We clean and survey ponds, storm drains and tanks, and we build our own field machines in our own workshop.
We need an underwater tracked chassis, driven over a tether from the bank, that crawls on the bottom and carries our pumps, jets, blades and cameras.

1. Sixty a year. Aim for €14,000 each in material, bought parts and shop time.
2. It works in fresh water to 30 m, in silt and among stones.
3. It carries 300 kg. Our tool plates bolt on top with four M8 screws, 500 mm apart across and 175 mm along.
4. Fully loaded, it drives at 40 m/min or more on the flat, turns on the spot, climbs a 30° slope and stays there with the power off.
5. It keeps 100 mm of ground clearance at full load and climbs a 100 mm step.
6. Without a tool it passes an opening 1,000 mm wide and 700 mm high, with our stick-on action camera (77 mm tall) on top. It is no longer than 1,400 mm.
7. Without a tool it weighs no more than 120 kg.
8. Our surface box holds the servo drives and the stop button. It gives two 380 V three-phase feeds, for motors of 3 kW in all, and 26.4 V on a 2.5 mm² pair for 24 V equipment. Tethers are up to 150 m long and end in a socket with an M42 locking sleeve, beside a cable grip with a shackle.
9. We crane it in with the tool on, from a four-leg sling with 1 m legs. A single point must also pull the bare chassis out of mud at 6.2 kN. If the tether snags, the full pull of both drives must not reach its plug.
10. Stones over 12 mm stay out of the body, and the water runs out when it is lifted.
11. A leak must be reported to the surface. Our workshop must be able to exchange a failed drive without opening any dry housing.

---

**What 300 kg on a 30° slope asks**

I size everything for 437 kg: 300 kg of tool and an estimated 137 kg of chassis, with no help from buoyancy.

- Slope: 437 × 9.81 × sin 30° = 2.14 kN. Rolling resistance, taken as 10% of the load on the floor, adds 0.37 kN. Total 2.5 kN.
- Turning on the spot at friction 0.8: 0.8 × 4,287 N × 0.655 m / 4 = 560 N m. Over tracks 0.73 m apart that is 0.77 kN per track, plus 0.21 kN of rolling.
- Water at 30 m: 3 bar.

**Layout, tried at the brief's limits**

| Choice | Loses | Wins |
|---|---|---|
| Body | A dry hull of 528 × 1,104 × 363 mm displaces 212 kg of water, so the bare chassis floats | A flooded frame with small sealed housings |
| Drives | Motors in line with the sprockets: at 1,000 mm overall, 638 mm is left between the walls. Two 267 mm motors leave 52 mm for each reducer | Motors lengthwise on right-angle reducers |
| Idler | A sprung idler: it lies on the tight side, so the spring must hold 1.8 × 1.64 = 3.0 kN | A rigid screw; the bogies' springs give way to stones |
| Frame | Welded 316 throughout: dearer stock | Powder-coated S355 with anodes, for the cost aim |

**Drive, from motor to track**

Each side has a 1.5 kW servo motor: 9.55 N m at 1,500 r/min. A catalogue worm reducer, size 75 and 15:1, gives 9.55 × 15 × 0.82 = 117 N m at 100 r/min. A planetary and bevel set would waste less, but the worm is cheaper and leaves enough pull. Eight teeth at 56.1 mm pitch act at a radius of 71.4 mm, so each track pulls 1.64 kN and both pull 3.3 kN. Speed is 100 × 8 × 0.0561 = 44.9 m/min.

A 15:1 worm can run back, so a spring-applied brake of 8 N m sits on each motor. The slope asks 1,070 N × 0.0714 m / 15 = 5.1 N m.

The sprocket overhangs, so its 6206 bearing lies in the plane of the frame wall and the track's pull doesn't bend the wall. At rated pull, with the other run slack, the bearing carries 1.64 × 235 / 136 = 2.8 kN, good for about 50,000 h. At the motor's peak (292 N m) the shaft's weakest section, a 28.6 mm circlip groove, sees about 200 MPa in bending and torsion before notch effect; its fatigue is still to be worked out. Two 10 mm dowels carry the sprocket's torque at 58 MPa. The reducer's peak rating is to be confirmed with the order.

**Keeping water out of the motors**

The reducer and the output bearing share oil with a spring-loaded compensator, 0.3 bar above the water. The motor's shaft seals therefore stand in clean oil, never in silt. They see 3.3 bar and are rated for 5. The motor's cover is its thinnest shell: 0.3 MPa × 66 / 2 = 10 MPa.

**Wheels that follow the ground**

Each track runs on two bogies of two wheels. The two cranks of a bogie turn on one pivot and squeeze one spring between their upper arms. The springs rate 44 N/mm at the drive end and 30 N/mm behind, as the drives load the first bogie more. At about 7° of the 15° upward travel they carry 4.9 kN: the full weight and the upward pull of the tensioned track. One pin under each pivot stops both cranks.

The idler's screw lies 40 mm under its axis. The track's resultant pull crosses that line near the middle of the guide, so the idler's arm hardly tilts.

**Frame, cage and lifting**

Two 4 mm walls, joined by 30 mm square tubes, carry the running gear. Posts of 20 × 30 mm tube and rails 40 mm wide and 25 mm high carry the tool: 736 N at each screw gives a rail 97 N m, or 52 MPa. The aluminium cage carries only itself and the camera.

The sling's M8 rings replace the roof's corner screws, in 8 mm caps on the posts. They stand 504 × 444 mm apart, round the centre of gravity. A diagonal pair at 3.4 kN each lifts 6.4 kN, 1.5 times the laden weight on an even share.

A separate eye on a 40 mm tube takes the tether's grip and the 6.2 kN pull. With the sling's factor of 1.5 that is 9.3 kN: 9.3 kN × 488 / 4 = 1,135 N m, about 236 MPa in the tube. The eye's hole lies 25 mm in front of the tube's face, so the eye also presses on the tube's edge with 9.3 × 25 / 35 = 6.6 kN. Over 8 + 5 × 3 = 23 mm of the 3 mm wall that is 96 MPa across the tube, or about 300 MPa with the bending; a 2 mm wall would come to about 440 MPa.

Each rail takes half of the pull. As the eye stands 45 mm in front of the tube's middle, that is at most 4.65 kN × 297 / 430 × 178 = 572 N m, or about 307 MPa. Rails only 25 mm wide would come to 465 MPa, and S355 yields at 355. The fairlead in the roof slot is screwed to the frame, 1.5 mm clear of the roof, so a snag doesn't load the sheet.

**What sixty a year allows**

No piece earns a mould or a die. Nearly all shapes come from tube, sheet and bar.

| Pieces | Material | Process, and what it asks |
|---|---|---|
| Walls, bed, compensator trays, post caps, eye, shelf, brackets | S355 | Laser cut, some bent; flat profiles |
| Frame tubes, roof bearers | S355 | Sawn square, drilled |
| Crank plates; pivot and sprocket hubs, stop pins | S355 | Laser cut; turned |
| Sprockets | Wear steel 450 HB | Laser cut, drilled |
| Idler guides and arms, tension blocks and screws, wheel bosses, pivots, roller axles | 316 | Sawn, laser cut or turned |
| Rotor and output shafts, wheel axles | 420 | Turned; seal tracks hardened and ground |
| Motor and bearing housings, wheel hubs and caps, strut ends | Aluminium 6061 | Turned; motor housings anodised, the rest painted black; caps laser cut |
| Junction box, lid, fairlead | Aluminium 6061 | Milled; box and lid anodised, fairlead painted black |
| Cage, belly guard, side plates, box tray | Aluminium 5052 | Laser cut and bent; mesh punched |
| Wheel discs, rollers | HDPE, UHMW grade | Turned from rod |
| Guide liners | PA12 | Printed from powder |
| Springs; terminal deck; board | Spring steel; PC; FR4 | Coiled; milled; etched |

Tracks, reducers, motor cores, brakes, encoders, compensators, bearings, seals and connectors are bought.

**Cables and hoses**

The tether plugs into an inlet under the roof slot. Its tail runs to a junction box on top of the reducers. From there a power cable and a shielded signal cable go to each motor and end in wet-mate plugs. One oil hose per side rises from the compensator to a bleed tee on the reducer, the highest point of the oil. Seven leak probes, three in each motor and one in the box, report over RS-485.

**Assembly and service**

1. Weld the frame, ream the dowel holes through walls and bearing housings together, and coat.
2. Fit fairlead, anodes and compensators.
3. Slide each dry drive in from the drive end, dowel its output housing to the wall, then shim and bolt the reducer and fit the sprocket.
4. Fit idlers, bogies, rollers, tracks and side plates.
5. Fit the box and cables, fill the oil, and close the cage.

**Check against the brief**

1. Cost: not costed. The S355 frame, the worm reducer and the lack of tooling serve it; a priced parts list must come before release.
2. 30 m: seals and glands are rated for 5 bar; to be tested, as is their wear in silt. The anodes drawn are aluminium, which tends to passivate in fresh water; they must become magnesium.
3. Payload: met, with four M8 threads at 500 × 175 mm and the rails at 52 of 355 MPa.
4. Speed: met, 44.9 m/min. Turning and slope: the pull suffices. Holding: the brakes suffice, 5.1 of 8 N m. Grip is to be tested for all three. Tipping isn't ruled out: the laden centre of gravity lies 310 mm behind the first wheels, so it must stay under 310 / tan 30° = 537 mm from the floor. Each tool's height has to be checked against that.
5. Clearance: met, 142 − 32 = 110 mm at full bump. Step: to be tested.
6. Size: met, 890 mm wide, up to 605 mm high with the camera and the wheels at full droop, about 1,240 mm long with the idler right out.
7. Mass: missed. The chassis comes to an estimated 137 kg; the basket and the low-oil switches add to it, and catalogue compensators may too. I see no cheap way to save 17 kg or more, as an aluminium frame strong enough at its welds would save far less: would you accept the extra mass?
8. Tether: met, with an M42 thread on the inlet and a 22 mm eye for the shackle. Supply: 380 V and 3 kW met. At 150 m the inlet gets 26.4 − 2.2 A × 2.1 Ω = 21.8 V and the brakes need 21.6 V: missed. The 0.2 V between doesn't cover fuse, transistors, leads and warm copper, so the junction board needs a step-up converter for the brakes.
9. Sling: strength not shown. At 1.5 times the laden weight each ring of a diagonal pair takes 6.4 / 2 = 3.2 kN upright, or 3.4 kN along its leg; caps, posts and welds must be worked out for it. Single point: rails and eye's tube suffice for 1.5 times the pull, at about 307 and 300 of 355 MPa. Both are to be proof-tested. A tool plate longer than about 270 mm needs holes for the rear rings. The snag load goes to the eye, not the plug.
10. Stones: met at the mesh (8 mm) and the belly slots (10 mm); missed at the tether's opening, 220 × 65 mm. A mesh basket under it, round eye and inlet, must part it from the body; its room above the motors is still to be worked out. Water leaves through the slots in belly guard, drive bed and walls; to be tested.
11. Leaks: reported from the motors and the junction box; missed for the reducers, where water in the oil shows only at the drain plug. A low-oil switch on each compensator must report the leak through the junction box, at the cost of one more sealed lead per side: at 0.3 bar above the water, oil is lost before water gets in. The switch's place and its lead's way into the box are still to be worked out. Drive exchange: met, but the cage's front and side frame, the junction box (unopened), side plate, track, sprocket and output housing come off first, and the oil must be drained and bled.

Other trade-offs: the tracks are tensioned with the tool on, so they run tight when empty. A spare sprocket comes with its hub, as they are reamed as a pair. The drive bed sees an estimated 270 MPa at peak torque in reverse, still to be tested.

The model that follows has neither basket nor low-oil switches, nor the converter and magnesium anodes. All must be in before delivery.

design.py (build123d, millimetres) builds the pieces and their assembly, and ends with product, the parts list, where each made piece names the folder of its shop programs. Its other words: bodies: what moves as one, the first standing still; joins: how the copies of a body hold; joints: a tree, each at 0 in the pose drawn; stops: copies that meet at the end of a range; loops: pins that close a linkage; couples: gears, screws, belts and cables; rolls: how it runs on the floor; springs: their two ends; cables: drawn only; order: each copy with the way it comes from, and how far; show: about six seconds of the product at work; along: threaded on before the wire is fixed; carries: the load of its use; yearly: how many are made in a year; spec: the ratings, loads, sizes and flows of such a product; drives: what moves each axis; tools: tool points with their payload; tolerances: datums, sizes and fits that matter, by piece. Part 1 of 4:

FILE: design.py
"""Underwater tracked chassis: a flooded, caged frame on two rubber tracks, each with a sealed motor and a worm reducer."""

import math
from collections import defaultdict, namedtuple
from functools import cache

from build123d import *
from build123d.topology import SkipClean

# x runs across, y along from the cage's face at the drive end, z up.

# Cage
HALF = 264  # middle to the inside of the frame walls, and to the outside of posts, rails and end tubes
CAGE_PLAY = 1.5  # on each side, for coats and welding: the cage's sides bear only on the heads of their rivet nuts
SKIN = 1.5
BEND_R = 1.5
CAGE_BOTTOM = 152
ROOF_Z = 514  # underside of the roof
CAGE_END = 1104  # inside of the rear face
SHOULDER_Z = 410  # where the sloping face begins
SLOPE_RUN = 110
FACET = 95  # leg of the cut corners at the idler end
SEAMS = (312, 772)
SEAM_GAP = 0.3
BORDER = 20
ROOF_FLANGE_Z = 497
SLOT_Y, SLOT_L, SLOT_W = 450, 240, 85
FAIRLEAD_WALL, FAIRLEAD_R, FAIRLEAD_PROUD, FAIRLEAD_PLAY = 10, 8, 1.5, 1.5  # the black collar in the slot; it stands on the frame, free of the roof
MESH_T = 1.2
MESH_HOLE = 8  # hexagon, across flats
MESH_PITCH = 10
MESH_LAP = 7  # how far a mesh reaches behind its window
MESH_MARGIN = 2.5
SEAM_SCREW = 9  # from a seam to the screws beside it
SEAM_SCREW_Z = (365, 420, 475)
RAIL_SCREW_Y = (366, 454, 542, 630, 718)
RAIL_SCREW_Z = 490.5
END_SCREW_X = (-250, -125, 0, 125, 250)
END_SCREW_Z = 172
ROOF_SCREW_X, ROOF_SCREW_IN = 252, 8
HOOD_SCREW_X = (-ROOF_SCREW_X, *END_SCREW_X[1:-1], ROOF_SCREW_X)  # along each hood's seam with the roof
FRONT_HOOD_SCREW_X = tuple(x for x in HOOD_SCREW_X if x)  # the camera's pad lies in the middle, and comes off with the hood
RIVET_NUT_D, RIVET_NUT_HEAD, RIVET_NUT_FLAT, RIVET_NUT_L = 6, 7, 8, 12  # M4, with a countersunk or a flat head
GUARD_T = 1.5  # belly guard
GUARD_SCREW_X = (-170, 0, 170)
CAMERA_AT = (-10, 299)

# Frame
WALL_T = 4
WALL_FRONT, WALL_BOTTOM, WALL_TOP = 78, 142, 302
WALL_SLOTS = ((194, 2), (256, 3), (340, 20), (608, 12), (800, 12), (1004, 8))  # first slot, how many; no wider than the mesh's holes
WALL_SLOT_PITCH, WALL_SLOT_Z, WALL_SLOT_H = 12, 229, 82
WALL_EARTH, ANODE_AT, ANODE_D, ANODE_T = (272, 286), (588, 222), 70, 14
TUBE, TUBE_WALL, TUBE_R, END_TUBE_WALL = 30, 2, 3, 1.5
BED_TUBE_Y = 230
BED_T, TRAY_T, SHIM_T = 5, 3, 1
BED_DRAINS = ((0, 9, 150), (214, 3, 90), (-214, 3, 90))  # x, how many, length; the outer ones end short of the reducers' feet
BED_WINDOW = ((56, 148), (108, 88))  # a cross between each reducer's feet, which its case covers
POST_DEPTH = 20  # posts and sills are of one tube
CAP_W, CAP_L, CAP_T = 21, 46, 8
RAIL, RAIL_W = 25, 40  # height and width; the pull on the lifting eye asks for the width
BEARER_T = 3
PLATE_T = 4
BRIDGE_Y, BRIDGE_WALL = 505, 3  # behind the roof slot, which stays free for the tether and a shackle
LIFT_Y, LIFT_Z, LIFT_D, LIFT_RIM, LIFT_T = 460, 478, 22, 9, 8  # the eye for the tether's grip; it also lifts the bare chassis, but never a laden one
# With a payload the robot hangs on four legs, from M8 swivel hoist rings (0.3 t) that take the place of the roof's corner screws.
# Their threads, in the caps of the posts, lie round the centre of gravity at every load, and the hook stands far above it.
HOOK_Y, SLING_RISE = 570, 950  # the hook stands over the laden centre of gravity, and this far over the roof, on legs of 1 m
SOCKET_AT, SHELF_R = (-55, SLOT_Y, 451), 28
INLET_THREAD, INLET_STEM, INLET_D, INLET_H, INLET_BORE, INLET_DEPTH = 32, 14, 42, 28, 37, 14  # the tether's inlet
INLET_PINS = ((9, 2, 13), (11, 1, 7), (5, 1, 3))  # how many, their diameter, and the radius of their ring: power outside, signals and pilots within
INLET_NUT, TETHER_D = (41, 6), 16  # spanner and height; the tail's diameter
PAYLOAD_X, PAYLOAD_Y, PAYLOAD_BOSS_D, PAYLOAD_BOSS_H = 250, (530, 705), 16, 10  # four free M8 threads, level with the roof
BEAM, BEAM_Y = 40, 970

# Running gear
TRACK_X = 365
TRACK_W, CARCASS, LUG_H, LUG_SWEEP, HORN_H = 160, 15, 13, 25, 20
LINKS, TEETH = 46, 8
WHEEL_D, DISC_W, DISC_WEB, DISC_GAP = 150, 32, 18, 56
DISC_DISH, DISC_HOLE, DISC_PCD = 136, 20, 88
DISC_BACK_DISH, DISC_BACK = 116, 6  # the recess in the disc's inner face
DISC_BORE, DISC_CAP_D, DISC_CAP_T = 36, 55, 3
SPROCKET_Y, SPROCKET_Z, SPROCKET_R = 126, 255, 63  # R: where the track's links lie
SPROCKET_T, TOOTH_H, SPROCKET_PCD = 10, 19, 64  # it takes 42 of slack to lift the track off these teeth; the bogies free 38 at most, and 20 when laden
DOWEL_D = 10  # two carry each sprocket's torque, and two the track's pull into the wall
IDLER_Y, IDLER_Z = 1114, 234
# The tensioner is rigid, as the idler lies on the tight side: one nut pushes it out, the other draws it in and locks. It is set with the payload on,
# to 250 N in the track, which is 8 further out at 300 kg
TENSION = (-45, 19)  # the idler's travel; drawn right in, it frees 69 of track with the bogies hanging, and 50 lifts the horns over its disc
GUIDE_W, GUIDE_FRONT, GUIDE_END = 20, 936, 1031
ARM_T, ARM_H, ARM_L, ARM_PLAY = 12, 30, 160, 0.4
ARM_PIN_Y, ARM_PIN_D = 1005, 5
SCREW_D, SCREW_DROP = 12, 40  # under the idler's axis, near the line of the track's pull
BLOCK_W, BLOCK_L, BLOCK_H, BLOCK_END = 25, 30, 32, 1015
ROLLER_Y, ROLLER_D, ROLLER_WAIST, ROLLER_DISH = 440, 70, 22, 8
BOGIE_Y = (375, 800)
BOGIE_HALF = 115  # pivot to wheel, along the robot
CRANK_T, CRANK_IN = 8, 8  # the crank plate, and its distance from the track's middle
CRANK_DROOP, CRANK_BUMP = 6, 15  # degrees; the springs still press at full droop
EYE_Y, EYE_Z = 81, 60  # the spring's eye, from the pivot
STOP_R, STOP_D, BUFFER_D, STOP_PLAY = 60, 20, 26, 0.6  # one pin under each pivot stops both cranks
BRACKET_AT, BRACKET_T = 45, 10
HUB_D, HUB_L, BOSS_D = 36, 33, 50
SPRING_BORE, SPRING_SEAT, SEAT_D = 34, 18, 48
COILS = {"Front": (7, 8, 139), "Rear": (6.5, 9, 139)}  # wire, active coils, free length: 44 N/mm under the drives, 30 N/mm behind
EYE_W, STRUT_TRAVEL = 15.6, (-37, 12)
SKIRT_X, SKIRT_T = 434, 3
SKIRT_BRACKETS = {"Wall bracket": ((233, 588), 276, 26), "Guide bracket": ((981.5,), 261, 15)}  # y of each, z, and the distance between its two screws
SKIRT_DROP, SKIRT_WEB, SKIRT_HEAD, SKIRT_HEAD_END = 40, 20, 10, 6  # their webs cross the track this far under the screws, clear of the sagging horns
PIVOT_SCREWS = 15  # between the two screws in a pivot's end
SKIRT_SLOTS = ((234, 5), (504, 14))  # first slot, how many
SKIRT_SLOT_PITCH, SKIRT_SLOT_Z = 31, 235
SKIRT_RING = (1005, 216, 20)
SKIRT_OUTLINE = (  # y, z and radius of each arc in turn; hollow arcs are negative
    (163, 176, 10), (243, 75, -100), (370, 225, 95), (488, 105, -70), (590, 185, 55), (688, 105, -70), (803, 225, 95), (940, 77, -105),
    (1008, 177, 10), (1045, 200, 5), (1045, 250, 5), (967, 281, 5), (482, 281, 5), (427, 306, -55), (372, 281, 5), (184, 281, 5))

# Drives: size 75 worm reducer, IEC 90 B5 motor flange
DRIVE_X = 130
PAYLOAD = 300  # kg
RATIO, EFFICIENCY, MOTOR_TORQUE, MOTOR_RPM = 15, 0.82, 9.55, 1500
WORM_RISE = 75
CASE_W, CASE_R, CASE_TOP, CASE_FLANGE = 112, 86, 119, 100  # R, top and flange face: from the output axis
CASE_FEET, CASE_LUG = (90, 120), 10
CASE_HUB = 120
PORT_D, PORT_PITCH, PORT_L, OIL_WAY = 12, 1.5, 12, 6  # every oil port
TEE_Y, TEE_H, TAIL_Z, TAIL_D, TAIL_END = -30, 52, 35, 8, 25  # the bleed tee on the reducer, and its hose tail
CASE_SEAT, CASE_SEAT_L = 65, 10  # the bore round each end of the hub
FLANGE_D, FLANGE_T, FLANGE_PILOT, FLANGE_PCD = 200, 10, 130, 165
# Places along the motor, from its flange face
POD_D, STATOR_D, SHIELD_D, SPIGOT_L, SPIGOT_PLAY = 136, 128, 124, 19, 0.06
MOUTH, MOUTH_L = 2, 10  # each bore is wider at its screw holes, so that the O-ring passes them unharmed
STACK_AT, STACK_L, WINDING_L, ROTOR_D = 45, 50, 12, 75
SHIELD_AT, SHIELD_BAND, POD_END, COVER_FLOOR = 132, 4, 267, 8
COVER_D, COVER_BAND = 132, 22  # the cover is thinner behind its O-ring
POD_SCREW_IN = 6
BRAKE_D, BRAKE_L, BRAKE_PCD, BRAKE_ANGLES = 103, 50, 90, (15, 135, 255)
ENCODER_D, ENCODER_L, ENCODER_EARS = 48, 30, 30
FLANGE_SEAL, FLANGE_POCKET = 142, (79, 19, 22)  # mean diameter; the pocket's also with its width and depth
LEAD_HOLE, EARTH_HOLE, SENSOR_HOLE = (38.5, -38.5), (-53, -14), (-13, -53.5)
PROBE_W, PROBE_L, PROBE_T, STATOR_GROOVE = 8, 4, 1.5, 4  # leak probes; the groove under the stator passes water and a probe's lead
POD_EARTH_R, POD_EARTH_ANGLES = 56.5, (225, 165)  # one screw for the cable's earth core, one for the stator's
POD_LINES = {"hose": (10, 42), "power": (12, 70), "encoder": (7, 128)}  # diameter, and angle round the motor from its outer side
TIES_AT = (200, 250)
CONNECTORS = {"Power": (20, -22, 6), "Signal": (16, 18, 12)}  # in the cover: thread, height over the axis, pins
BULKHEAD_NUT, BULKHEAD_H, PLUG_END, POD_VALVE = 6, 20, 46, (38, -18)
HOUSING_PCD, HOUSING_FLANGE_D, HOUSING_FLANGE_T, HOUSING_D = 92, 110, 10, 68
FOOT_FLOAT, FOOT_SHIM = 3, 22  # the wall's dowels place the housing, and the reducer follows it, on shims and with play at its screws
COMPENSATOR_X, COMPENSATOR_Z, COMPENSATOR_FRONT, COMPENSATOR_BACK = 145, 285, -120, 130  # front, back: from its feet
COMPENSATOR_FEET, COMPENSATOR_BORE = (76, 90), 147

# Junction box
BOX_L, BOX_W, BOX_H, BOX_Y = 160, 90, 72, 145
BOX_WALL, BOX_FLOOR, BOX_CORNER, BOX_POCKET_R, LID_T = 13, 10, 4, 10, 10
GROOVE_OUT, GROOVE_W, GROOVE_DEPTH = 3.25, 2.5, 1.55  # for a cord of 2
GLAND_Z, TETHER_GLAND_Z = 44, 42  # the tether's lies lower, clear of the lid's middle screw
ENCODER_GLAND_X, ENCODER_GLAND_Z = 42, 22  # in the rear wall, under the deck; the tether's gland stands between them, above it
LID_SCREWS = [(x, y) for x in (-74, 0, 74) for y in (-40.5, 40.5)]
BOX_SCREWS = [(x, y) for x in (-68, 68) for y in (-37, 37)]
VALVE_AT, BOX_EARTH, BOX_BOND, LID_EARTH = (0, -22), (26, -26), (24, 6), (-36, -22)
BOARD_L, BOARD_W, BOARD_T, STANDOFF_H = 124, 40, 1.6, 6
BOARD_SCREWS = [(x, y) for x in (-58, 58) for y in (-16, 16)]
BOARD_PLUGS = {  # x, y
    "left encoder": (-42, 14), "left encoder out": (-23, 14), "tether": (0, 14), "right encoder out": (23, 14), "right encoder": (42, 14),
    "left sensors": (-43, 7), "right sensors": (43, 7), "left brake": (-56, 0), "right brake": (56, 0), "leak probe": (44, -15)}
DECK_T, DECK_STANDOFF_H = 3, 15  # an insulating deck parts the 380 V above it from the board below
DECK_NOTCHES = {  # x, y, width, and the way in which each is open: the deck goes in and out with every lead plugged
    "tether": (0, 27, 18, 90), "earth": (20, -27, 8, 270), "left brake": (-62, 0, 14, 180), "right brake": (62, 0, 14, 0)}
STRIP_SCREWS, STRIP_PITCH = (-40, 40), 10

# Worked out
TOP = ROOF_Z + SKIN
CAGE_HALF = HALF + CAGE_PLAY
WALL_X = HALF + WALL_T
TRACK_OUT = TRACK_X - WALL_X
SKIRT_OUT = SKIRT_X - WALL_X
PIVOT_Z = CAGE_BOTTOM + TUBE / 2
TUBE_TOP = CAGE_BOTTOM + TUBE
END_TUBE_Y = (SKIN + TUBE / 2, CAGE_END - TUBE / 2)
CROSS_TUBE_Y = (BED_TUBE_Y, *BOGIE_Y)
POST_TOP = ROOF_Z - CAP_T
RAIL_Y = sum(SEAMS) / 2
HOOK = Vector(0, HOOK_Y, TOP + SLING_RISE)
WHEEL_Z = CARCASS + LUG_H + WHEEL_D / 2
WHEEL_DROP = PIVOT_Z - WHEEL_Z
BRIDGE_Z = POST_TOP - RAIL - BEAM / 2
BRIDGE_FRONT, BRIDGE_TOP = BRIDGE_Y - BEAM / 2, BRIDGE_Z + BEAM / 2
BED_TOP = SPROCKET_Z - CASE_R - SHIM_T
MOTOR_Y, MOTOR_Z = SPROCKET_Y + CASE_FLANGE, SPROCKET_Z + WORM_RISE
BOX_Z = SPROCKET_Z + CASE_TOP + TRAY_T
DECK_Z = BOX_FLOOR + STANDOFF_H + BOARD_T + DECK_STANDOFF_H
BRAKE_AT = SHIELD_AT + SHIELD_BAND + SPIGOT_L
ENCODER_AT = BRAKE_AT + BRAKE_L
SLOPE = Vector(0, SLOPE_RUN, TOP - SHOULDER_Z)
ROOF_SCREWS = [(s * ROOF_SCREW_X, y) for s in (1, -1) for y in (SEAMS[0] + ROOF_SCREW_IN, SEAMS[1] - ROOF_SCREW_IN)]
HOOD_SCREW_Y = (SEAMS[0] - SEAM_SCREW, SEAMS[1] + SEAM_SCREW)
PAYLOAD_BOSSES = [(s * PAYLOAD_X, y) for s in (1, -1) for y in PAYLOAD_Y]
CASE_SCREWS = [(a * CASE_FEET[0] / 2, b * CASE_FEET[1] / 2) for a in (1, -1) for b in (1, -1)]
COMPENSATOR_SCREWS = [(a * COMPENSATOR_FEET[0] / 2, b * COMPENSATOR_FEET[1] / 2) for a in (1, -1) for b in (1, -1)]
GUARD_SCREWS = [(x, y) for x in GUARD_SCREW_X for y in (*CROSS_TUBE_Y, END_TUBE_Y[1])]
TRACK_WHEELS = ((SPROCKET_Y, SPROCKET_Z, SPROCKET_R), (BOGIE_Y[0] - BOGIE_HALF, WHEEL_Z, WHEEL_D / 2), (BOGIE_Y[1] + BOGIE_HALF, WHEEL_Z, WHEEL_D / 2), (IDLER_Y, IDLER_Z, WHEEL_D / 2))

PITCH = {3: 0.5, 4: 0.7, 5: 0.8, 6: 1, 8: 1.25, 10: 1.5, 12: 1.75, 16: 1.5, 20: 1.5, 25: 1.5, 32: 1.5}
CLEAR = {3: 3.4, 4: 4.5, 5: 5.5, 6: 6.6, 8: 9, 10: 11, 12: 13.5}
KEYWAY = {5: (3, 2.3), 8: (4, 3.3)}  # DIN 6885: depth in the shaft, in the hub
SHAFT_CLIP = {14: (13.4, 1, 1.1, 2.1), 20: (19, 1.2, 1.3, 2.6), 25: (23.9, 1.2, 1.3, 3), 30: (28.6, 1.5, 1.6, 3.5)}  # DIN 471: groove, ring, slot, width
BORE_CLIP = {42: (44.5, 1.75, 1.85, 4.1), 62: (65, 2, 2.15, 5.5)}  # DIN 472
BEARINGS = {6004: (20, 42, 12), 6204: (20, 47, 14), 6205: (25, 52, 15), 6206: (30, 62, 16)}
SEAT = {number: d + (-0.02 if number == 6206 else 0.02) for number, (_, d, _) in BEARINGS.items()}  # N7 at the sprocket; H7 where a bearing slides in on its shaft
SEAL_RELIEF = 0.2  # a seal's track lies this much under the bearing seat beside it, so that the bearing passes without scoring it
LUG_AT, LUG_T, LUG_BARREL = 0.5, 0.8, (0, -6.2, 9)  # an earth lug, on its toothed washer
GLANDS = {16: (6, 18, 21, 7.2), 20: (7, 24, 24, 12.2), 25: (8, 30, 28, 16.2)}  # thread length, spanner, height, bore
EDGE = 0.5  # lead-in on every turned edge
UP, DOWN, RIGHT, LEFT, BACK, FRONT = (0, 0, 1), (0, 0, -1), (1, 0, 0), (-1, 0, 0), (0, 1, 0), (0, -1, 0)
ON_BASE = (Align.CENTER, Align.CENTER, Align.MIN)
HANGING = (Align.CENTER, Align.CENTER, Align.MAX)


# Sketch and feature helpers

Drilled = namedtuple("Drilled", "at along d depth kind")  # kind: clear, reamed, sunk (for a rivet nut), tapped (through) or blind (tapped)
Turned = namedtuple("Turned", "outside bore grooves bore_grooves", defaults=((), (), ()))  # each a list of (diameter, from, to)
Keyseat = namedtuple("Keyseat", "d at width length")


def polar(r, angle):
    return r * math.cos(math.radians(angle)), r * math.sin(math.radians(angle))


def ring_of(pcd, count, first=0):
    return [polar(pcd / 2, first + 360 * k / count) for k in range(count)]


def box_of(u0, u1, v0, v1):
    return [(u0, v0), (u1, v0), (u1, v1), (u0, v1)]


def steps(start, *runs):
    """Diameters along z, each given with the place where it ends."""
    return [(d, a, b) for (d, b), a in zip(runs, (start, *(end for _, end in runs)))]


def flank(runs, way):
    """Radius and z of the corners of an outside (way 1) or a bore (way -1), every proud edge chamfered; a low step is one taper."""
    points = []
    for k, (d, a, b) in enumerate(runs):
        rise = [max(way * (d - runs[j][0]) / 2, 0) if 0 <= j < len(runs) else EDGE for j in (k - 1, k + 1)]
        cut = [0 if not d else step if step <= 2.1 * EDGE else EDGE for step in rise]
        points += [(d / 2 - way * cut[0], a), (d / 2, a + cut[0]), (d / 2, b - cut[1]), (d / 2 - way * cut[1], b)]
    return list(dict.fromkeys((round(r, 4), round(z, 4)) for r, z in points))


def half_section(turned):
    start, end = turned.outside[0][1], turned.outside[-1][2]
    with BuildSketch(Plane.XZ) as section:
        Polygon(*flank(turned.outside, 1), *flank(turned.bore or [(0, start, end)], -1)[::-1], align=None)
        for d, a, b in turned.grooves:
            Polygon(*box_of(d / 2, max(turned.outside)[0], a, b), align=None, mode=Mode.SUBTRACT)
        for d, a, b in turned.bore_grooves:
            Polygon(*box_of(0, d / 2, a, b), align=None, mode=Mode.SUBTRACT)
    return section.sketch


def drill(holes):
    """Sinks holes into the part being built; a blind thread has three pitches of core hole and the drill's point under it."""
    for hole in holes:
        with Locations(Plane(hole.at, z_dir=hole.along)):
            Cylinder(hole.d / 2, hole.depth, align=ON_BASE, mode=Mode.SUBTRACT)
            if hole.kind == "sunk":
                Cone(RIVET_NUT_HEAD / 2, 0, RIVET_NUT_HEAD / 2, align=ON_BASE, mode=Mode.SUBTRACT)
            if hole.kind == "blind":
                core, deep = (hole.d - PITCH[hole.d]) / 2, hole.depth + 3 * PITCH[hole.d]
                Cylinder(core, deep, align=ON_BASE, mode=Mode.SUBTRACT)
                with Locations((0, 0, deep)):
                    Cone(core, 0, 0.6 * core, align=ON_BASE, mode=Mode.SUBTRACT)


def keyseat_sketch(seat):
    with BuildSketch(Plane.YZ.offset(seat.d / 2 - KEYWAY[seat.width][0])) as slot:
        with Locations((0, seat.at)):
            SlotOverall(seat.length, seat.width, rotation=90)
    return slot.sketch


def keyed_bore(d, key):
    with BuildSketch() as bore:
        Circle(d / 2)
        Rectangle(d / 2 + KEYWAY[key][1], key, align=(Align.MIN, Align.CENTER))
    return bore.sketch


def tangent_angle(a, b):
    """Direction from their centres to where a line touches circle a and then circle b, going anticlockwise."""
    return math.degrees(math.atan2(b[1] - a[1], b[0] - a[0]) - math.acos((a[2] - b[2]) / math.dist(a[:2], b[:2])))


def round_about(circles, grow=0):
    """The closed line that runs anticlockwise round (u, v, radius) circles; it passes those of negative radius on the other side."""
    angles = [tangent_angle(a, b) for a, b in zip(circles, (*circles[1:], circles[0]))]
    edges = []
    for k, leave in enumerate(angles):
        after = (k + 1) % len(circles)
        on = lambda j, angle: Vector(*circles[j][:2]) + Vector(*polar(circles[j][2] + grow, angle))
        sweep = (angles[after] - leave) % 360 - 360 * (circles[after][2] < 0)
        edges += [Edge.make_line(on(k, leave), on(after, leave)), Edge.make_three_point_arc(*(on(after, leave + sweep * f) for f in (0, 0.5, 1)))]
    return Wire(edges)


def sides(points):
    return list(zip(points, (*points[1:], points[0])))


def inside_by(points, p):
    """How far p lies inside a convex, anticlockwise outline."""
    return min(((b[0] - a[0]) * (p[1] - a[1]) - (b[1] - a[1]) * (p[0] - a[0])) / math.dist(a, b) for a, b in sides(points))


def grown(points, by):
    """A convex, anticlockwise outline with every side moved outward."""
    normals = [Vector(b[1] - a[1], a[0] - b[0]).normalized() for a, b in sides(points)]
    return [tuple(Vector(*p) + (m + n) * (by / (1 + m.dot(n))))[:2] for p, m, n in zip(points, (normals[-1], *normals), normals)]


def tube_section(plane, w, h, r=TUBE_R, wall=TUBE_WALL):
    with BuildSketch(plane) as section:
        RectangleRounded(w, h, r)
        offset(amount=-wall, mode=Mode.SUBTRACT, kind=Kind.INTERSECTION)
    return section.sketch


def folded_section(plane, points, t=SKIN, r=BEND_R):
    """The edge of a sheet whose outside runs through points, turning clockwise at each bend."""
    with BuildSketch(plane) as section:
        with BuildLine():
            ways = [(Vector(*b) - Vector(*a)).normalized() for a, b in zip(points, points[1:])]
            normals = [Vector(w.Y, -w.X) for w in ways]
            inner = [Vector(*p) + (m + n) * (t / (1 + m.dot(n))) for p, m, n in zip(points, (normals[0], *normals), (*normals, normals[-1]))]
            FilletPolyline(*points, radius=r + t)
            FilletPolyline(*inner, radius=r)
            Line(points[0], inner[0])
            Line(points[-1], inner[-1])
        make_face()
    return section.sketch


# Cage: laser-cut aluminium frames with punched mesh spot welded behind their windows

PANEL_FOOT, CHEEK_END = WALL_TOP + 1, WALL_FRONT - 1
CORNER = BEND_R + SKIN
FACET_HALF = CAGE_HALF + SKIN - FACET
FRONT_PROFILE = [(0, CAGE_BOTTOM), (0, SHOULDER_Z), (SLOPE_RUN, TOP), (SEAMS[0] - SEAM_GAP, TOP)]
REAR_PROFILE = [(SEAMS[1] + SEAM_GAP, TOP), (CAGE_END + SKIN, TOP), (CAGE_END + SKIN, CAGE_BOTTOM)]
ROOF_PROFILE = [(-CAGE_HALF - SKIN, ROOF_FLANGE_Z), (-CAGE_HALF - SKIN, TOP), (CAGE_HALF + SKIN, TOP), (CAGE_HALF + SKIN, ROOF_FLANGE_Z)]
FACET_OUTLINE = [polar(FACET * math.sqrt(2 / 3), a) for a in (-90, 30, 150)]
FRONT_PLANE = Plane((0, SKIN, 0), x_dir=LEFT, z_dir=BACK)  # the inside of each face, looking in
SLOPE_PLANE = Plane((0, 0, SHOULDER_Z), x_dir=LEFT, z_dir=(0, SLOPE.Z, -SLOPE.Y)).offset(SKIN)
ROOF_PLANE = Plane((0, 0, ROOF_Z), x_dir=LEFT, z_dir=DOWN)
REAR_PLANE = Plane((0, CAGE_END, 0), x_dir=RIGHT, z_dir=FRONT)
WINDOW_X = HALF - BORDER
WINDOWS = {
    "front": box_of(-WINDOW_X, WINDOW_X, 192, 393),
    "slope": box_of(-WINDOW_X, WINDOW_X, BORDER, round(SLOPE.length) - BORDER),
    "front top": box_of(-WINDOW_X, WINDOW_X, SLOPE_RUN + BORDER, 287),
    "front cheek": [(BORDER, 310), (289, 310), (289, 496), (118, 496), (BORDER, 402)],
    "side": box_of(365, 720, 315, 476),
    "roof front": box_of(-232, 232, 345, 428),
    "roof rear": box_of(-232, 232, 473, 737),
    "rear top": [(-WINDOW_X, 800), (WINDOW_X, 800), (WINDOW_X, 1004), (162, 1086), (-162, 1086), (-WINDOW_X, 1004)],
    "rear cheek": [(806, 310), (1083, 310), (1083, 415), (1002, 496), (806, 496)],
    "rear": [(22, 192), (WINDOW_X, 192), (WINDOW_X, 413), (162, 495), (22, 495)],
    "facet": grown(FACET_OUTLINE, -15),
}
SLOT_BORDER = BORDER - MESH_LAP  # from the roof slot to the meshes that go round it


def mesh_outline(window):
    under_rail = POST_TOP - RAIL - 0.5 if window == "side" else math.inf
    return [(u, min(v, under_rail)) for u, v in grown(WINDOWS[window], MESH_LAP)]


def mesh_rows(window):
    """The middles of a mesh's holes, as (v, [u, ...]) for each staggered row."""
    outline, rise, r = mesh_outline(window), MESH_PITCH * math.sqrt(3) / 2, MESH_HOLE / math.sqrt(3)
    (u0, u1), (v0, v1) = ((min(c), max(c)) for c in zip(*outline))
    count, reach = int((v1 - v0 - 2 * r - 2 * MESH_MARGIN) / rise) + 1, int((u1 - u0) / MESH_PITCH / 2) + 1
    off_slot = lambda u, v: math.hypot(max(abs(u) - (SLOT_L - SLOT_W) / 2, 0), v - SLOT_Y) - SLOT_W / 2 - SLOT_BORDER
    free = lambda u, v: all(inside_by(outline, p) > MESH_MARGIN - 0.01 for p in hexagon(u, v)) and (not window.startswith("roof") or off_slot(u, v) > r + MESH_MARGIN)
    rows = [((v0 + v1) / 2 + (j - (count - 1) / 2) * rise, [(u0 + u1) / 2 + (i + j % 2 / 2) * MESH_PITCH for i in range(-reach, reach + 1)]) for j in range(count)]
    return [(v, [u for u in row if free(u, v)]) for v, row in rows]


def hexagon(u, v):
    return [(u + du, v + dv) for du, dv in ring_of(2 * MESH_HOLE / math.sqrt(3), 6, 30)]


def mesh_strands(window):
    """A mesh's face as the zigzag strands between its rows of holes."""
    outline, rows, shoulder = mesh_outline(window), mesh_rows(window), MESH_HOLE / math.sqrt(12)
    levels = [(-math.inf, []), *((v + shoulder, row) for v, row in rows), (math.inf, [])]
    notch = Face(round_about([(s * (SLOT_L - SLOT_W) / 2, SLOT_Y, SLOT_W / 2 + SLOT_BORDER) for s in (1, -1)]))
    strands = []
    for (low, below), (high, above) in zip(levels, levels[1:]):
        points = []
        for a, b in sides(outline):
            points += [a] * (low < a[1] < high)
            for level in (low, high) if b[1] > a[1] else (high, low):
                if (a[1] - level) * (b[1] - level) < 0:
                    points.append((a[0] + (b[0] - a[0]) * (level - a[1]) / (b[1] - a[1]), level))
                    if level == high and b[1] > a[1]:
                        points += [hexagon(u, high - shoulder)[k] for u in above[::-1] for k in (0, 5, 4, 3, 2)]
                    if level == low and b[1] < a[1]:
                        points += [hexagon(u, low - shoulder)[k] for u in below for k in (2, 1, 0)]
        strand = Face(Wire.make_polygon(points))
        near_slot = window.startswith("roof") and abs(min(max(SLOT_Y, low), high) - SLOT_Y) < SLOT_W / 2 + SLOT_BORDER
        strands += strand.cut(notch).faces() if near_slot else [strand]
    return strands


@cache
def make_mesh(window):
    strands = [Solid.extrude(face, (0, 0, MESH_T)) for face in mesh_strands(window)]
    with SkipClean(), BuildPart() as mesh:
        add(strands[0].fuse(*strands[1:], glue=True), clean=False)
    return mesh.part


@cache
def make_front_hood():
    with BuildPart() as hood:
        extrude(folded_section(Plane.YZ, FRONT_PROFILE), amount=CAGE_HALF, both=True)
        for plane, window in ((FRONT_PLANE, "front"), (SLOPE_PLANE, "slope"), (ROOF_PLANE, "front top")):
            with BuildSketch(plane):
                Polygon(*WINDOWS[window], align=None)
            extrude(amount=-SKIN, mode=Mode.SUBTRACT)
        drill([Drilled((x, 0, END_SCREW_Z), BACK, CLEAR[4], SKIN, "clear") for x in END_SCREW_X])
        drill([Drilled((x, HOOD_SCREW_Y[0], TOP), DOWN, CLEAR[4], SKIN, "clear") for x in FRONT_HOOD_SCREW_X])
    return hood.part


@cache
def make_front_cheek():
    with BuildPart() as cheek:
        with BuildSketch(Plane.YZ) as face:
            Polygon((FRONT_PROFILE[-1][0], PANEL_FOOT), *FRONT_PROFILE[::-1], (CHEEK_END, CAGE_BOTTOM), (CHEEK_END, PANEL_FOOT), align=None)
            fillet([v for v in face.vertices() if v.Y >= SHOULDER_Z and v.X <= SLOPE_RUN], CORNER)
            Polygon(*WINDOWS["front cheek"], align=None, mode=Mode.SUBTRACT)
            with Locations([(SEAMS[0] - SEAM_SCREW, z) for z in SEAM_SCREW_Z]):
                Circle(CLEAR[4] / 2, mode=Mode.SUBTRACT)
        extrude(amount=SKIN)
    return cheek.part


SIDE_SCREWS = [*((y, z) for y in (SEAMS[0] + SEAM_SCREW, SEAMS[1] - SEAM_SCREW) for z in SEAM_SCREW_Z), *((y, RAIL_SCREW_Z) for y in RAIL_SCREW_Y)]


@cache
def make_side_frame():
    with BuildPart() as frame:
        with BuildSketch(Plane.YZ):
            Polygon(*box_of(SEAMS[0] + SEAM_GAP, SEAMS[1] - SEAM_GAP, PANEL_FOOT, ROOF_FLANGE_Z - 0.5), align=None)
            Polygon(*WINDOWS["side"], align=None, mode=Mode.SUBTRACT)
            with Locations(SIDE_SCREWS):
                Circle(CLEAR[4] / 2, mode=Mode.SUBTRACT)
        extrude(amount=SKIN)
    return frame.part


@cache
def make_roof():
    with BuildPart() as roof:
        extrude(folded_section(Plane.XZ.offset(-RAIL_Y), ROOF_PROFILE), amount=(SEAMS[1] - SEAMS[0]) / 2 - SEAM_GAP, both=True)
        with BuildSketch(ROOF_PLANE):
            Polygon(*WINDOWS["roof front"], align=None)
            Polygon(*WINDOWS["roof rear"], align=None)
            with Locations((0, SLOT_Y)):
                SlotOverall(SLOT_L + 2 * BORDER, SLOT_W + 2 * BORDER, mode=Mode.SUBTRACT)
                SlotOverall(SLOT_L + 2 * FAIRLEAD_PLAY, SLOT_W + 2 * FAIRLEAD_PLAY)
            with Locations(ROOF_SCREWS):
                Circle(CLEAR[8] / 2)
            with Locations(PAYLOAD_BOSSES):
                Circle(PAYLOAD_BOSS_D / 2 + 0.5)
        extrude(amount=-SKIN, mode=Mode.SUBTRACT)
    return roof.part


FAIRLEAD_H = TOP + FAIRLEAD_PROUD - BRIDGE_TOP
THROAT = (SLOT_L - 2 * FAIRLEAD_WALL, SLOT_W - 2 * FAIRLEAD_WALL)
FAIRLEAD_SCREW = round(polar((SLOT_W - FAIRLEAD_WALL) / 2, 45)[0], 1)  # from the middle of each round end, both ways
FAIRLEAD_ARM_X = (SLOT_L - SLOT_W) / 2 + FAIRLEAD_SCREW
FAIRLEAD_HOLES = [Drilled((a * FAIRLEAD_ARM_X, b * FAIRLEAD_SCREW, 0), UP, 5, 12, "blind") for a in (1, -1) for b in (1, -1)]


@cache
def make_fairlead():
    """The strop of the tether's grip runs over its rounded mouth, clear of the roof; the cable itself comes in beside it in a slack loop."""
    with BuildPart() as fairlead:
        with BuildSketch():
            SlotOverall(SLOT_L, SLOT_W)
            SlotOverall(*THROAT, mode=Mode.SUBTRACT)
        extrude(amount=FAIRLEAD_H)
        fillet(fairlead.faces().sort_by(Axis.Z)[-1].inner_wires()[0].edges(), FAIRLEAD_R)
        fillet(fairlead.faces().filter_by(Plane.XY).sort_by(Axis.Z)[-1].outer_wire().edges(), FAIRLEAD_PROUD)
        drill(FAIRLEAD_HOLES)
    return fairlead.part


@cache
def make_rear_hood():
    with BuildPart() as hood:
        extrude(folded_section(Plane.YZ, REAR_PROFILE), amount=CAGE_HALF, both=True)
        for plane, edge, windows in ((ROOF_PLANE, CAGE_END + SKIN, [WINDOWS["rear top"]]), (REAR_PLANE, TOP, [[(s * u, v) for u, v in WINDOWS["rear"]][::s] for s in (1, -1)])):
            with BuildSketch(plane.offset(-SKIN)):
                for s in (1, -1):  # the cut corners, which pass square through the bend
                    corner = [(FACET_HALF + CORNER, edge - CORNER), (FACET_HALF + FACET, edge - FACET), (FACET_HALF + FACET, edge), (FACET_HALF + CORNER, edge)]
                    Polygon(*[(s * u, v) for u, v in corner][::s], align=None)
                for window in windows:
                    Polygon(*window, align=None)
            extrude(amount=CORNER, mode=Mode.SUBTRACT)
        drill([Drilled((x, CAGE_END, END_SCREW_Z), BACK, CLEAR[4], SKIN, "clear") for x in END_SCREW_X])
        drill([Drilled((x, HOOD_SCREW_Y[1], TOP), DOWN, CLEAR[4], SKIN, "clear") for x in HOOD_SCREW_X])
    return hood.part


@cache
def make_rear_cheek():
    start, end = REAR_PROFILE[0][0], CAGE_END + SKIN
    with BuildPart() as cheek:
        with BuildSketch(Plane.YZ):
            Polygon((start, PANEL_FOOT), (end, PANEL_FOOT), (end, TOP - FACET), (end - FACET, TOP), (start, TOP), align=None)
            Polygon(*WINDOWS["rear cheek"], align=None, mode=Mode.SUBTRACT)
            with Locations([(SEAMS[1] + SEAM_SCREW, z) for z in SEAM_SCREW_Z]):
                Circle(CLEAR[4] / 2, mode=Mode.SUBTRACT)
        extrude(amount=SKIN)
    return cheek.part


@cache
def make_corner_facet():
    with BuildPart() as facet:
        with BuildSketch() as face:
            Polygon(*grown(FACET_OUTLINE, -1), align=None)  # leaves a vee for the weld
            fillet(face.vertices(), 2)
            Polygon(*WINDOWS["facet"], align=None, mode=Mode.SUBTRACT)
        extrude(amount=SKIN)
    return facet.part


@cache
def make_belly_guard():
    ends = (BED_TUBE_Y - TUBE / 2, CAGE_END)
    with BuildPart() as guard:
        with BuildSketch():
            with Locations((0, sum(ends) / 2)):
                RectangleRounded(2 * HALF - 4, ends[1] - ends[0], 4)
            with Locations([(0, y) for y in (302, 455, 587, 720, 885, 1005)]):
                with GridLocations(16, 0, 30, 1):
                    SlotOverall(100, 10, rotation=90, mode=Mode.SUBTRACT)
            with Locations(GUARD_SCREWS):
                Circle(CLEAR[4] / 2, mode=Mode.SUBTRACT)
        extrude(amount=GUARD_T)
    return guard.part


SKIRT_SCREWS = [(y + s * apart / 2, z) for ys, z, apart in (*SKIRT_BRACKETS.values(), (BOGIE_Y, PIVOT_Z, PIVOT_SCREWS)) for y in ys for s in (1, -1)]


@cache
def make_side_plate():
    with BuildPart() as plate:
        with BuildSketch(Plane.YZ):
            add(Face(round_about(SKIRT_OUTLINE)))
            with Locations([(first + k * SKIRT_SLOT_PITCH, SKIRT_SLOT_Z) for first, count in SKIRT_SLOTS for k in range(count)]):
                RectangleRounded(6, 30, 2, mode=Mode.SUBTRACT)
            for start in (30, 210):
                SlotArc(Edge.make_circle(SKIRT_RING[2], Plane((*SKIRT_RING[:2], 0)), start, start + 120), 5, mode=Mode.SUBTRACT)
            with Locations(SKIRT_SCREWS):
                Circle(CLEAR[6] / 2, mode=Mode.SUBTRACT)
        extrude(amount=SKIRT_T)
    return plate.part


SKIRT_PROFILES = {name: [(0, 0), (0, -SKIRT_DROP), (foot - SKIRT_X, -SKIRT_DROP)] for name, foot in zip(SKIRT_BRACKETS, (WALL_X, TRACK_X + GUIDE_W / 2))}
SKIRT_HOLES = {name: [Drilled((0, s * apart / 2, 0), LEFT, 5, PLATE_T, "tapped") for s in (1, -1)] for name, (*_, apart) in SKIRT_BRACKETS.items()}


@cache
def make_skirt_bracket(name):
    with BuildPart() as bracket:
        extrude(folded_section(Plane.XZ, SKIRT_PROFILES[name], PLATE_T, PLATE_T), amount=SKIRT_WEB / 2, both=True)
        with BuildSketch(Plane.YZ):
            SlotCenterToCenter(SKIRT_BRACKETS[name][2] + SKIRT_HEAD_END, SKIRT_HEAD)
        extrude(amount=-PLATE_T)
        drill(SKIRT_HOLES[name])
    return bracket.part


# Frame: one weldment

TOP_RUN = tangent_angle(TRACK_WHEELS[-1], TRACK_WHEELS[0])
ROLLER_Z = SPROCKET_Z + (SPROCKET_R - ROLLER_D / 2 - (ROLLER_Y - SPROCKET_Y) * polar(1, TOP_RUN)[0]) / polar(1, TOP_RUN)[1]
HOUSING_SCREWS = ring_of(HOUSING_PCD, 4, 45)
HOUSING_DOWELS = ring_of(HOUSING_PCD, 4)[:2]  # under the axis and behind it
HOUSING_PATTERN = ((HOUSING_SCREWS, CLEAR[8], "clear"), (HOUSING_DOWELS, DOWEL_D, "reamed"))
WALL_HOLES, WALL_DOWEL_HOLES = ([Drilled((WALL_T, SPROCKET_Y + v, SPROCKET_Z - u), LEFT, d, WALL_T, kind) for u, v in places] for places, d, kind in HOUSING_PATTERN)
WALL_HOLES += [Drilled((WALL_T, *WALL_EARTH), LEFT, 4, WALL_T, "tapped")]


@cache
def make_frame_wall():
    with BuildPart() as wall:
        with BuildSketch(Plane.YZ) as face:
            Polygon(*box_of(WALL_FRONT, CAGE_END, WALL_BOTTOM, WALL_TOP), align=None)
            fillet(face.vertices(), 2)
            with Locations([(first + k * WALL_SLOT_PITCH, WALL_SLOT_Z) for first, count in WALL_SLOTS for k in range(count)]):
                SlotOverall(WALL_SLOT_H, MESH_HOLE, rotation=90, mode=Mode.SUBTRACT)
            with Locations((BEAM_Y, IDLER_Z)):
                RectangleRounded(BEAM + 0.4, BEAM + 0.4, TUBE_R, mode=Mode.SUBTRACT)
            for d, places in (
                (HOUSING_D + 1, [(SPROCKET_Y, SPROCKET_Z)]),
                (TUBE - 2 * TUBE_WALL + 0.1, [(y, PIVOT_Z) for y in BOGIE_Y]),
                (CLEAR[8], [(ROLLER_Y, ROLLER_Z), ANODE_AT]),
            ):
                with Locations(*places):
                    Circle(d / 2, mode=Mode.SUBTRACT)
        extrude(amount=WALL_T)
        drill(WALL_HOLES + WALL_DOWEL_HOLES)
    return wall.part


def for_rivet_nuts(along, places, kind="sunk"):
    return [Drilled(at, along, RIVET_NUT_D, TUBE_WALL, kind) for at in places]


CROSS_TUBE_HOLES = for_rivet_nuts(UP, [(x, 0, -TUBE / 2) for x in GUARD_SCREW_X])
HOOD_HOLES = for_rivet_nuts(BACK, [(x, -TUBE / 2, END_SCREW_Z - PIVOT_Z) for x in END_SCREW_X])
END_TUBE_HOLES = CROSS_TUBE_HOLES + HOOD_HOLES
POST_HOLES = for_rivet_nuts(LEFT, [(POST_DEPTH / 2, s * SEAM_SCREW, z - TUBE_TOP) for s in (1, -1) for z in SEAM_SCREW_Z], "clear")
POST_DRAIN = Drilled((-POST_DEPTH / 2, 0, 10), RIGHT, 5, TUBE_WALL, "clear")
BED_FRONT, BED_BACK = SKIN + TUBE, BED_TUBE_Y - TUBE / 2
SILLS = {"Bed sill": BED_BACK - BED_FRONT, "Post sill": BOGIE_Y[0] - BED_TUBE_Y - TUBE}
SILL_DRAIN = Drilled((0, 0, -TUBE / 2), UP, 5, TUBE_WALL, "clear")
RAIL_L = SEAMS[1] - SEAMS[0] - TUBE
RAIL_HOLES = for_rivet_nuts(LEFT, [(RAIL_W / 2, y - RAIL_Y, RAIL_SCREW_Z - POST_TOP + RAIL / 2) for y in RAIL_SCREW_Y], "clear")
BEARER_L = 2 * ROOF_SCREW_X - CAP_W
BEARER_HOLES = [Drilled((x, -SEAM_SCREW, BEARER_T / 2), DOWN, 4, BEARER_T, "tapped") for x in HOOD_SCREW_X[1:-1]]
BRIDGE_L = 2 * (HALF - 2)
FAIRLEAD_ARM_FRONT = -SLOT_W / 2  # from the slot's middle
FAIRLEAD_ARM_HOLES, FAIRLEAD_ARM_ACCESS = (
    [Drilled((0, s * FAIRLEAD_SCREW, z), UP, d, TUBE_WALL, "clear") for s in (1, -1)] for z, d in ((TUBE / 2 - TUBE_WALL, CLEAR[5]), (-TUBE / 2, 11)))
CAP_HOLES = [Drilled((0, y, CAP_T), DOWN, d, CAP_T, "tapped") for y, d in ((0, 8), (-ROOF_SCREW_IN - SEAM_SCREW, 4))]  # the lifting point, and the hood's corner screw
BEAM_L = 2 * TRACK_X - GUIDE_W
BEAM_HOLES = [Drilled((0, 0, -BEAM / 2), UP, 8, TUBE_WALL, "clear")]  # vent and drain
GUIDE_R, GUIDE_L = TUBE_WALL + 0.2, GUIDE_END - GUIDE_FRONT
GUIDE_HOLES = [Drilled((GUIDE_W / 2, ARM_PIN_Y - GUIDE_FRONT, 0), LEFT, ARM_PIN_D, GUIDE_W, "clear")]
BLOCK_HOLES = [Drilled((0, BLOCK_L / 2, (BEAM + BLOCK_H) / 2 - SCREW_DROP), FRONT, CLEAR[SCREW_D], BLOCK_L, "clear")]


@cache
def make_cross_tube():
    with BuildPart() as tube:
        extrude(tube_section(Plane.YZ, TUBE, TUBE), amount=HALF, both=True)
        drill(CROSS_TUBE_HOLES)
    return tube.part


@cache
def make_end_tube():
    with BuildPart() as tube:
        extrude(tube_section(Plane.YZ, TUBE, TUBE, wall=END_TUBE_WALL), amount=HALF, both=True)
        drill(END_TUBE_HOLES)
    return tube.part


@cache
def make_post():
    with BuildPart() as post:
        extrude(tube_section(Plane.XY, POST_DEPTH, TUBE), amount=POST_TOP - TUBE_TOP)
        drill([*POST_HOLES, POST_DRAIN])
    return post.part


@cache
def make_sill(name):
    with BuildPart() as sill:
        extrude(tube_section(Plane.XZ, POST_DEPTH, TUBE), amount=SILLS[name] / 2, both=True)
        drill([SILL_DRAIN])
    return sill.part


@cache
def make_post_cap():
    with BuildPart() as cap:
        with BuildSketch():
            RectangleRounded(CAP_W, CAP_L, 2)
        extrude(amount=CAP_T)
        drill(CAP_HOLES)
    return cap.part


@cache
def make_top_rail():
    with BuildPart() as rail:
        extrude(tube_section(Plane.XZ, RAIL_W, RAIL), amount=RAIL_L / 2, both=True)
        drill(RAIL_HOLES)
    return rail.part


@cache
def make_roof_bearer():
    with BuildPart() as bearer:
        Box(BEARER_L, TUBE, BEARER_T)
        drill(BEARER_HOLES)
    return bearer.part


@cache
def make_idler_beam():
    with BuildPart() as beam:
        extrude(tube_section(Plane.YZ, BEAM, BEAM), amount=BEAM_L / 2, both=True)
        drill(BEAM_HOLES)
    return beam.part


@cache
def make_idler_guide():
    with BuildPart() as guide:
        extrude(tube_section(Plane.XZ, GUIDE_W, BEAM, GUIDE_R), amount=-GUIDE_L)
        drill(GUIDE_HOLES)
    return guide.part


@cache
def make_tension_block():
    with BuildPart() as block:
        Box(BLOCK_W, BLOCK_L, BLOCK_H)
        drill(BLOCK_HOLES)
    return block.part


@cache
def make_drive_bed():
    with BuildPart() as bed:
        with BuildSketch():
            Polygon(*box_of(POST_DEPTH - HALF, HALF - POST_DEPTH, BED_FRONT, BED_BACK), align=None)
            with Locations((0, SPROCKET_Y)):
                for x, count, length in BED_DRAINS:
                    with Locations((x, 0)), GridLocations(14, 0, count, 1):
                        SlotOverall(length, MESH_HOLE, rotation=90, mode=Mode.SUBTRACT)
                with GridLocations(2 * DRIVE_X, 0, 2, 1):
                    for arm in BED_WINDOW:
                        RectangleRounded(*arm, 12, mode=Mode.SUBTRACT)  # under the reducer and its drain plug
                    with Locations(CASE_SCREWS):
                        Circle((10 + FOOT_FLOAT) / 2, mode=Mode.SUBTRACT)
        extrude(amount=BED_T)
    return bed.part

@cache
def make_lifting_bridge():
    with BuildPart() as bridge:
        extrude(tube_section(Plane.YZ, BEAM, BEAM, 1.5 * BRIDGE_WALL, BRIDGE_WALL), amount=BRIDGE_L / 2, both=True)
    return bridge.part


@cache
def make_fairlead_arm():
    with BuildPart() as arm:
        extrude(tube_section(Plane.XZ.offset(-FAIRLEAD_ARM_FRONT), POST_DEPTH, TUBE), amount=SLOT_Y + FAIRLEAD_ARM_FRONT - BRIDGE_FRONT)
        drill(FAIRLEAD_ARM_HOLES + FAIRLEAD_ARM_ACCESS)
    return arm.part


@cache
def make_lifting_eye():
    """For the tether's grip, and the shackle that lifts the bare chassis: it lies in the plane of both pulls, and hooks under the bridge."""
    front, under, r = BRIDGE_FRONT, BRIDGE_TOP - BEAM, LIFT_D / 2 + LIFT_RIM
    with BuildPart() as eye:
        with BuildSketch(Plane.YZ):
            add(Face(round_about(((LIFT_Y, LIFT_Z, r), (front - 4, under - 4, 10), (front + BEAM - 6, under - 3, 6)))))
            Polygon(*box_of(front, front + 2 * BEAM, under, TOP), align=None, mode=Mode.SUBTRACT)
            Polygon((LIFT_Y + r, TOP), (LIFT_Y + r, LIFT_Z + 2), (front, LIFT_Z - 2), (front, TOP), align=None, mode=Mode.SUBTRACT)  # clears the fairlead
            with Locations((LIFT_Y, LIFT_Z)):
                Circle(LIFT_D / 2, mode=Mode.SUBTRACT)
        extrude(amount=LIFT_T / 2, both=True)
    return eye.part


@cache
def make_socket_shelf():
    """A fork: the inlet slides in from the front, with its tail made off."""
    slot = INLET_THREAD + 0.4
    with BuildPart() as shelf:
        with BuildSketch():
            Circle(SHELF_R)
            Rectangle(2 * SHELF_R, BRIDGE_FRONT - SOCKET_AT[1], align=(Align.CENTER, Align.MIN))
            Circle(slot / 2, mode=Mode.SUBTRACT)
            Rectangle(slot, SHELF_R, align=(Align.CENTER, Align.MAX), mode=Mode.SUBTRACT)
        extrude(amount=-PLATE_T)
    return shelf.part


@cache
def make_compensator_tray():
    with BuildPart() as tray:
        with BuildSketch():
            RectangleRounded(COMPENSATOR_FEET[0] + 24, COMPENSATOR_FEET[1] + 24, 8)
            RectangleRounded(COMPENSATOR_FEET[0] - 24, COMPENSATOR_FEET[1] - 24, 10, mode=Mode.SUBTRACT)
            with Locations(COMPENSATOR_SCREWS):
                Circle(CLEAR[6] / 2, mode=Mode.SUBTRACT)
        extrude(amount=TRAY_T)
    return tray.part


BUSH_FLANGE = 1.5
HUB_AT = BUSH_FLANGE + 0.1
PIVOT_HALF = HUB_AT + HUB_L + BUSH_FLANGE + 0.2  # half the room for the two cranks
PIVOT_D, PIVOT_CLIP_AT = 30, TRACK_OUT + PIVOT_HALF + SHIM_T
PIVOT_SHAFT = Turned(
    steps(-40, (TUBE - 2 * TUBE_WALL - 0.4, 0), (PIVOT_D, TRACK_OUT - PIVOT_HALF), (24.94, SKIRT_OUT)), steps(-40, (16, 140), (0, SKIRT_OUT)),
    grooves=[(SHAFT_CLIP[25][0], PIVOT_CLIP_AT, PIVOT_CLIP_AT + SHAFT_CLIP[25][2])])
PIVOT_HOLES = [Drilled((0, s * PIVOT_SCREWS / 2, SKIRT_OUT), DOWN, 5, 11, "blind") for s in (1, -1)]


@cache
def make_pivot_shaft():
    with BuildPart() as shaft:
        revolve(half_section(PIVOT_SHAFT), Axis.Z)
        drill(PIVOT_HOLES)
    return shaft.part


BUFFER_AT, STOP_CLIP_AT = BRACKET_AT + BRACKET_T, TRACK_OUT + CRANK_IN + CRANK_T + 1
STOP_PIN = Turned(steps(BRACKET_AT - 5, (STOP_D, STOP_CLIP_AT + 4)), grooves=[(SHAFT_CLIP[STOP_D][0], STOP_CLIP_AT, STOP_CLIP_AT + SHAFT_CLIP[STOP_D][2])])


@cache
def make_stop_bracket():
    with BuildPart() as bracket:
        with BuildSketch():
            add(Face(round_about(((0, 0, PIVOT_D / 2 + BRACKET_T), (STOP_R, 0, STOP_D / 2 + BRACKET_T)))))
            Circle(PIVOT_D / 2 + 0.2, mode=Mode.SUBTRACT)
            with Locations((STOP_R, 0)):
                Circle(STOP_D / 2 + 0.2, mode=Mode.SUBTRACT)
        extrude(amount=BRACKET_T)
    return bracket.part


@cache
def make_stop_pin():
    with BuildPart() as pin:
        revolve(half_section(STOP_PIN), Axis.Z)
    return pin.part


# Bogies, wheels and tensioners

@cache
def make_crank_plate():
    wheel, eye = (-BOGIE_HALF, -WHEEL_DROP), (-EYE_Y, EYE_Z)
    droop, bump = (swing - math.degrees((STOP_PLAY - 0.1) / STOP_R) for swing in (CRANK_DROOP, CRANK_BUMP))  # the window's ends meet the buffer
    with BuildPart() as plate:
        with BuildSketch(Plane.YZ.offset(CRANK_IN)):
            add(Face(round_about(((0, 0, HUB_D / 2 + 6), (14 - EYE_Y, EYE_Z - 22, -10), (*eye, 12), (*wheel, BOSS_D / 2 + 7), (*polar(STOP_R, 270 + bump), BUFFER_D / 2 + 8)))))
            SlotArc(Edge.make_circle(STOP_R, Plane.XY, 270 - droop, 270 + bump), BUFFER_D + 2 * STOP_PLAY, mode=Mode.SUBTRACT)
            for d, place in ((HUB_D + 0.4, (0, 0)), (BOSS_D + 0.4, wheel), (52, (-82, -10)), (38, (-59, -60)), (24, (-37, -20))):
                with Locations(place):
                    Circle(d / 2, mode=Mode.SUBTRACT)
        extrude(amount=CRANK_T)
        drill(CRANK_HOLES)
    return plate.part


CRANK_HOLES = [Drilled((CRANK_IN, -EYE_Y, EYE_Z), RIGHT, 10, CRANK_T, "tapped")]
PIVOT_HUB = Turned(steps(0, (HUB_D, HUB_L)), steps(0, (28, HUB_L)))
BOSS_HALF = DISC_GAP / 2 - 2
WHEEL_BEARING_AT = 4  # on each side of the middle
WHEEL_CLIP_AT = WHEEL_BEARING_AT + BEARINGS[6004][2]
WHEEL_SEAL_AT = WHEEL_CLIP_AT + BORE_CLIP[42][1]  # the circlip backs the seal against the water
WHEEL_BOSS = Turned(
    steps(-BOSS_HALF, (BOSS_D, BOSS_HALF)), steps(-BOSS_HALF, (SEAT[6004], BOSS_HALF)),
    bore_grooves=[(BORE_CLIP[42][0], *sorted((s * WHEEL_CLIP_AT, s * (WHEEL_CLIP_AT + BORE_CLIP[42][2])))) for s in (1, -1)])
WEB_AT, WEB_END = DISC_GAP / 2 + DISC_BACK, DISC_GAP / 2 + DISC_WEB
AXLE_SHOULDER, AXLE_END, AXLE_TRACK = WEB_AT - DISC_CAP_T, WEB_END - 0.5, 20 - SEAL_RELIEF
WHEEL_AXLE = Turned(steps(
    -AXLE_END, (13.95, -AXLE_SHOULDER), (AXLE_TRACK, -WHEEL_CLIP_AT - EDGE), (20.01, -WHEEL_BEARING_AT), (25, WHEEL_BEARING_AT),
    (20.01, WHEEL_CLIP_AT + EDGE), (AXLE_TRACK, AXLE_SHOULDER), (13.95, AXLE_END)))
HUB_SKIRT_AT = BOSS_HALF - 4  # the hub's skirt reaches over the boss, and keeps silt off the seal
WHEEL_HUB = Turned(steps(HUB_SKIRT_AT, (DISC_CAP_D, WEB_AT), (DISC_BORE + 0.1, WEB_END)), steps(HUB_SKIRT_AT, (BOSS_D + 2, AXLE_SHOULDER), (14, WEB_END)))
AXLE_HOLES = [Drilled((0, 0, -s * AXLE_END), (0, 0, s), 8, 16, "blind") for s in (1, -1)]
WHEEL_DISC = Turned(steps(0, (WHEEL_D, DISC_W)), steps(0, (DISC_BACK_DISH, DISC_BACK), (DISC_BORE, DISC_WEB), (DISC_DISH, DISC_W)))
DISC_HOLES = [Drilled((*p, DISC_BACK), UP, DISC_HOLE, DISC_WEB - DISC_BACK, "clear") for p in ring_of(DISC_PCD, 6)]
ROLLER_HALF = DISC_GAP / 2 + DISC_W
CARRIER_ROLLER = Turned(
    steps(-ROLLER_HALF, (ROLLER_D, ROLLER_HALF)), steps(-ROLLER_HALF, (14.2, ROLLER_HALF - ROLLER_DISH), (ROLLER_D - 10, ROLLER_HALF)),
    grooves=[(ROLLER_WAIST, -DISC_GAP / 2, DISC_GAP / 2)])
ROLLER_HOLES = [Drilled((*p, ROLLER_HALF - ROLLER_DISH), DOWN, 9, DISC_W - ROLLER_DISH, "clear") for p in ring_of(41, 6)]
ROLLER_CLIP_AT = TRACK_OUT + ROLLER_HALF - ROLLER_DISH + 0.3
ROLLER_AXLE = Turned(steps(0, (20, TRACK_OUT - ROLLER_HALF - 0.3), (13.97, ROLLER_CLIP_AT + 4)), grooves=[(SHAFT_CLIP[14][0], ROLLER_CLIP_AT, ROLLER_CLIP_AT + SHAFT_CLIP[14][2])])
ROLLER_AXLE_HOLES = [Drilled((0, 0, 0), UP, 8, 15, "blind")]
EYE_D, EYE_BACK, SEAT_BACK, CUP_END, CUP_FLOOR = 24, -12, SPRING_SEAT - 5, 102, 20
STRUT_HEAD = ((EYE_D, SEAT_BACK), (SEAT_D, SPRING_SEAT), (SPRING_BORE - 1, SPRING_SEAT + 3))
STRUT_CUP = Turned(steps(EYE_BACK, *STRUT_HEAD, (20, CUP_END)), steps(EYE_BACK, (0, CUP_FLOOR), (14, CUP_END)))
STRUT_ROD = Turned(steps(EYE_BACK, *STRUT_HEAD, (11.92, CUP_END + 1)))
EYE_HOLE = Drilled((EYE_W / 2, 0, 0), LEFT, 12, EYE_W, "reamed")
CUP_VENT = Drilled((0, 10, CUP_FLOOR + 8), FRONT, 3, 20, "clear")
ARM_HEAD, ARM_PAD, ARM_HEEL = BOSS_D / 2 + 8, (-20, 24), 10  # the screw is welded along the pad, and butts on its heel with its whole end
TENSION_NUT_H, JAM_NUT_H = 10.8, 6
TENSION_AT = BLOCK_END - BLOCK_L - JAM_NUT_H - TENSION[1] - 2  # the screw's tip
TENSION_THREAD = round(BLOCK_END + TENSION_NUT_H - TENSION[0] + 3 - TENSION_AT)
TENSION_SCREW = Turned(steps(0, (SCREW_D, IDLER_Y + ARM_HEEL - TENSION_AT)))


@cache
def make_pivot_hub():
    with BuildPart() as hub:
        revolve(half_section(PIVOT_HUB), Axis.Z)
    return hub.part


@cache
def make_wheel_boss():
    with BuildPart() as boss:
        revolve(half_section(WHEEL_BOSS), Axis.Z)
    return boss.part


@cache
def make_wheel_axle():
    with BuildPart() as axle:
        revolve(half_section(WHEEL_AXLE), Axis.Z)
        drill(AXLE_HOLES)
    return axle.part


@cache
def make_wheel_hub():  # the disc is pressed on its knurled barrel
    with BuildPart() as hub:
        revolve(half_section(WHEEL_HUB), Axis.Z)
    return hub.part
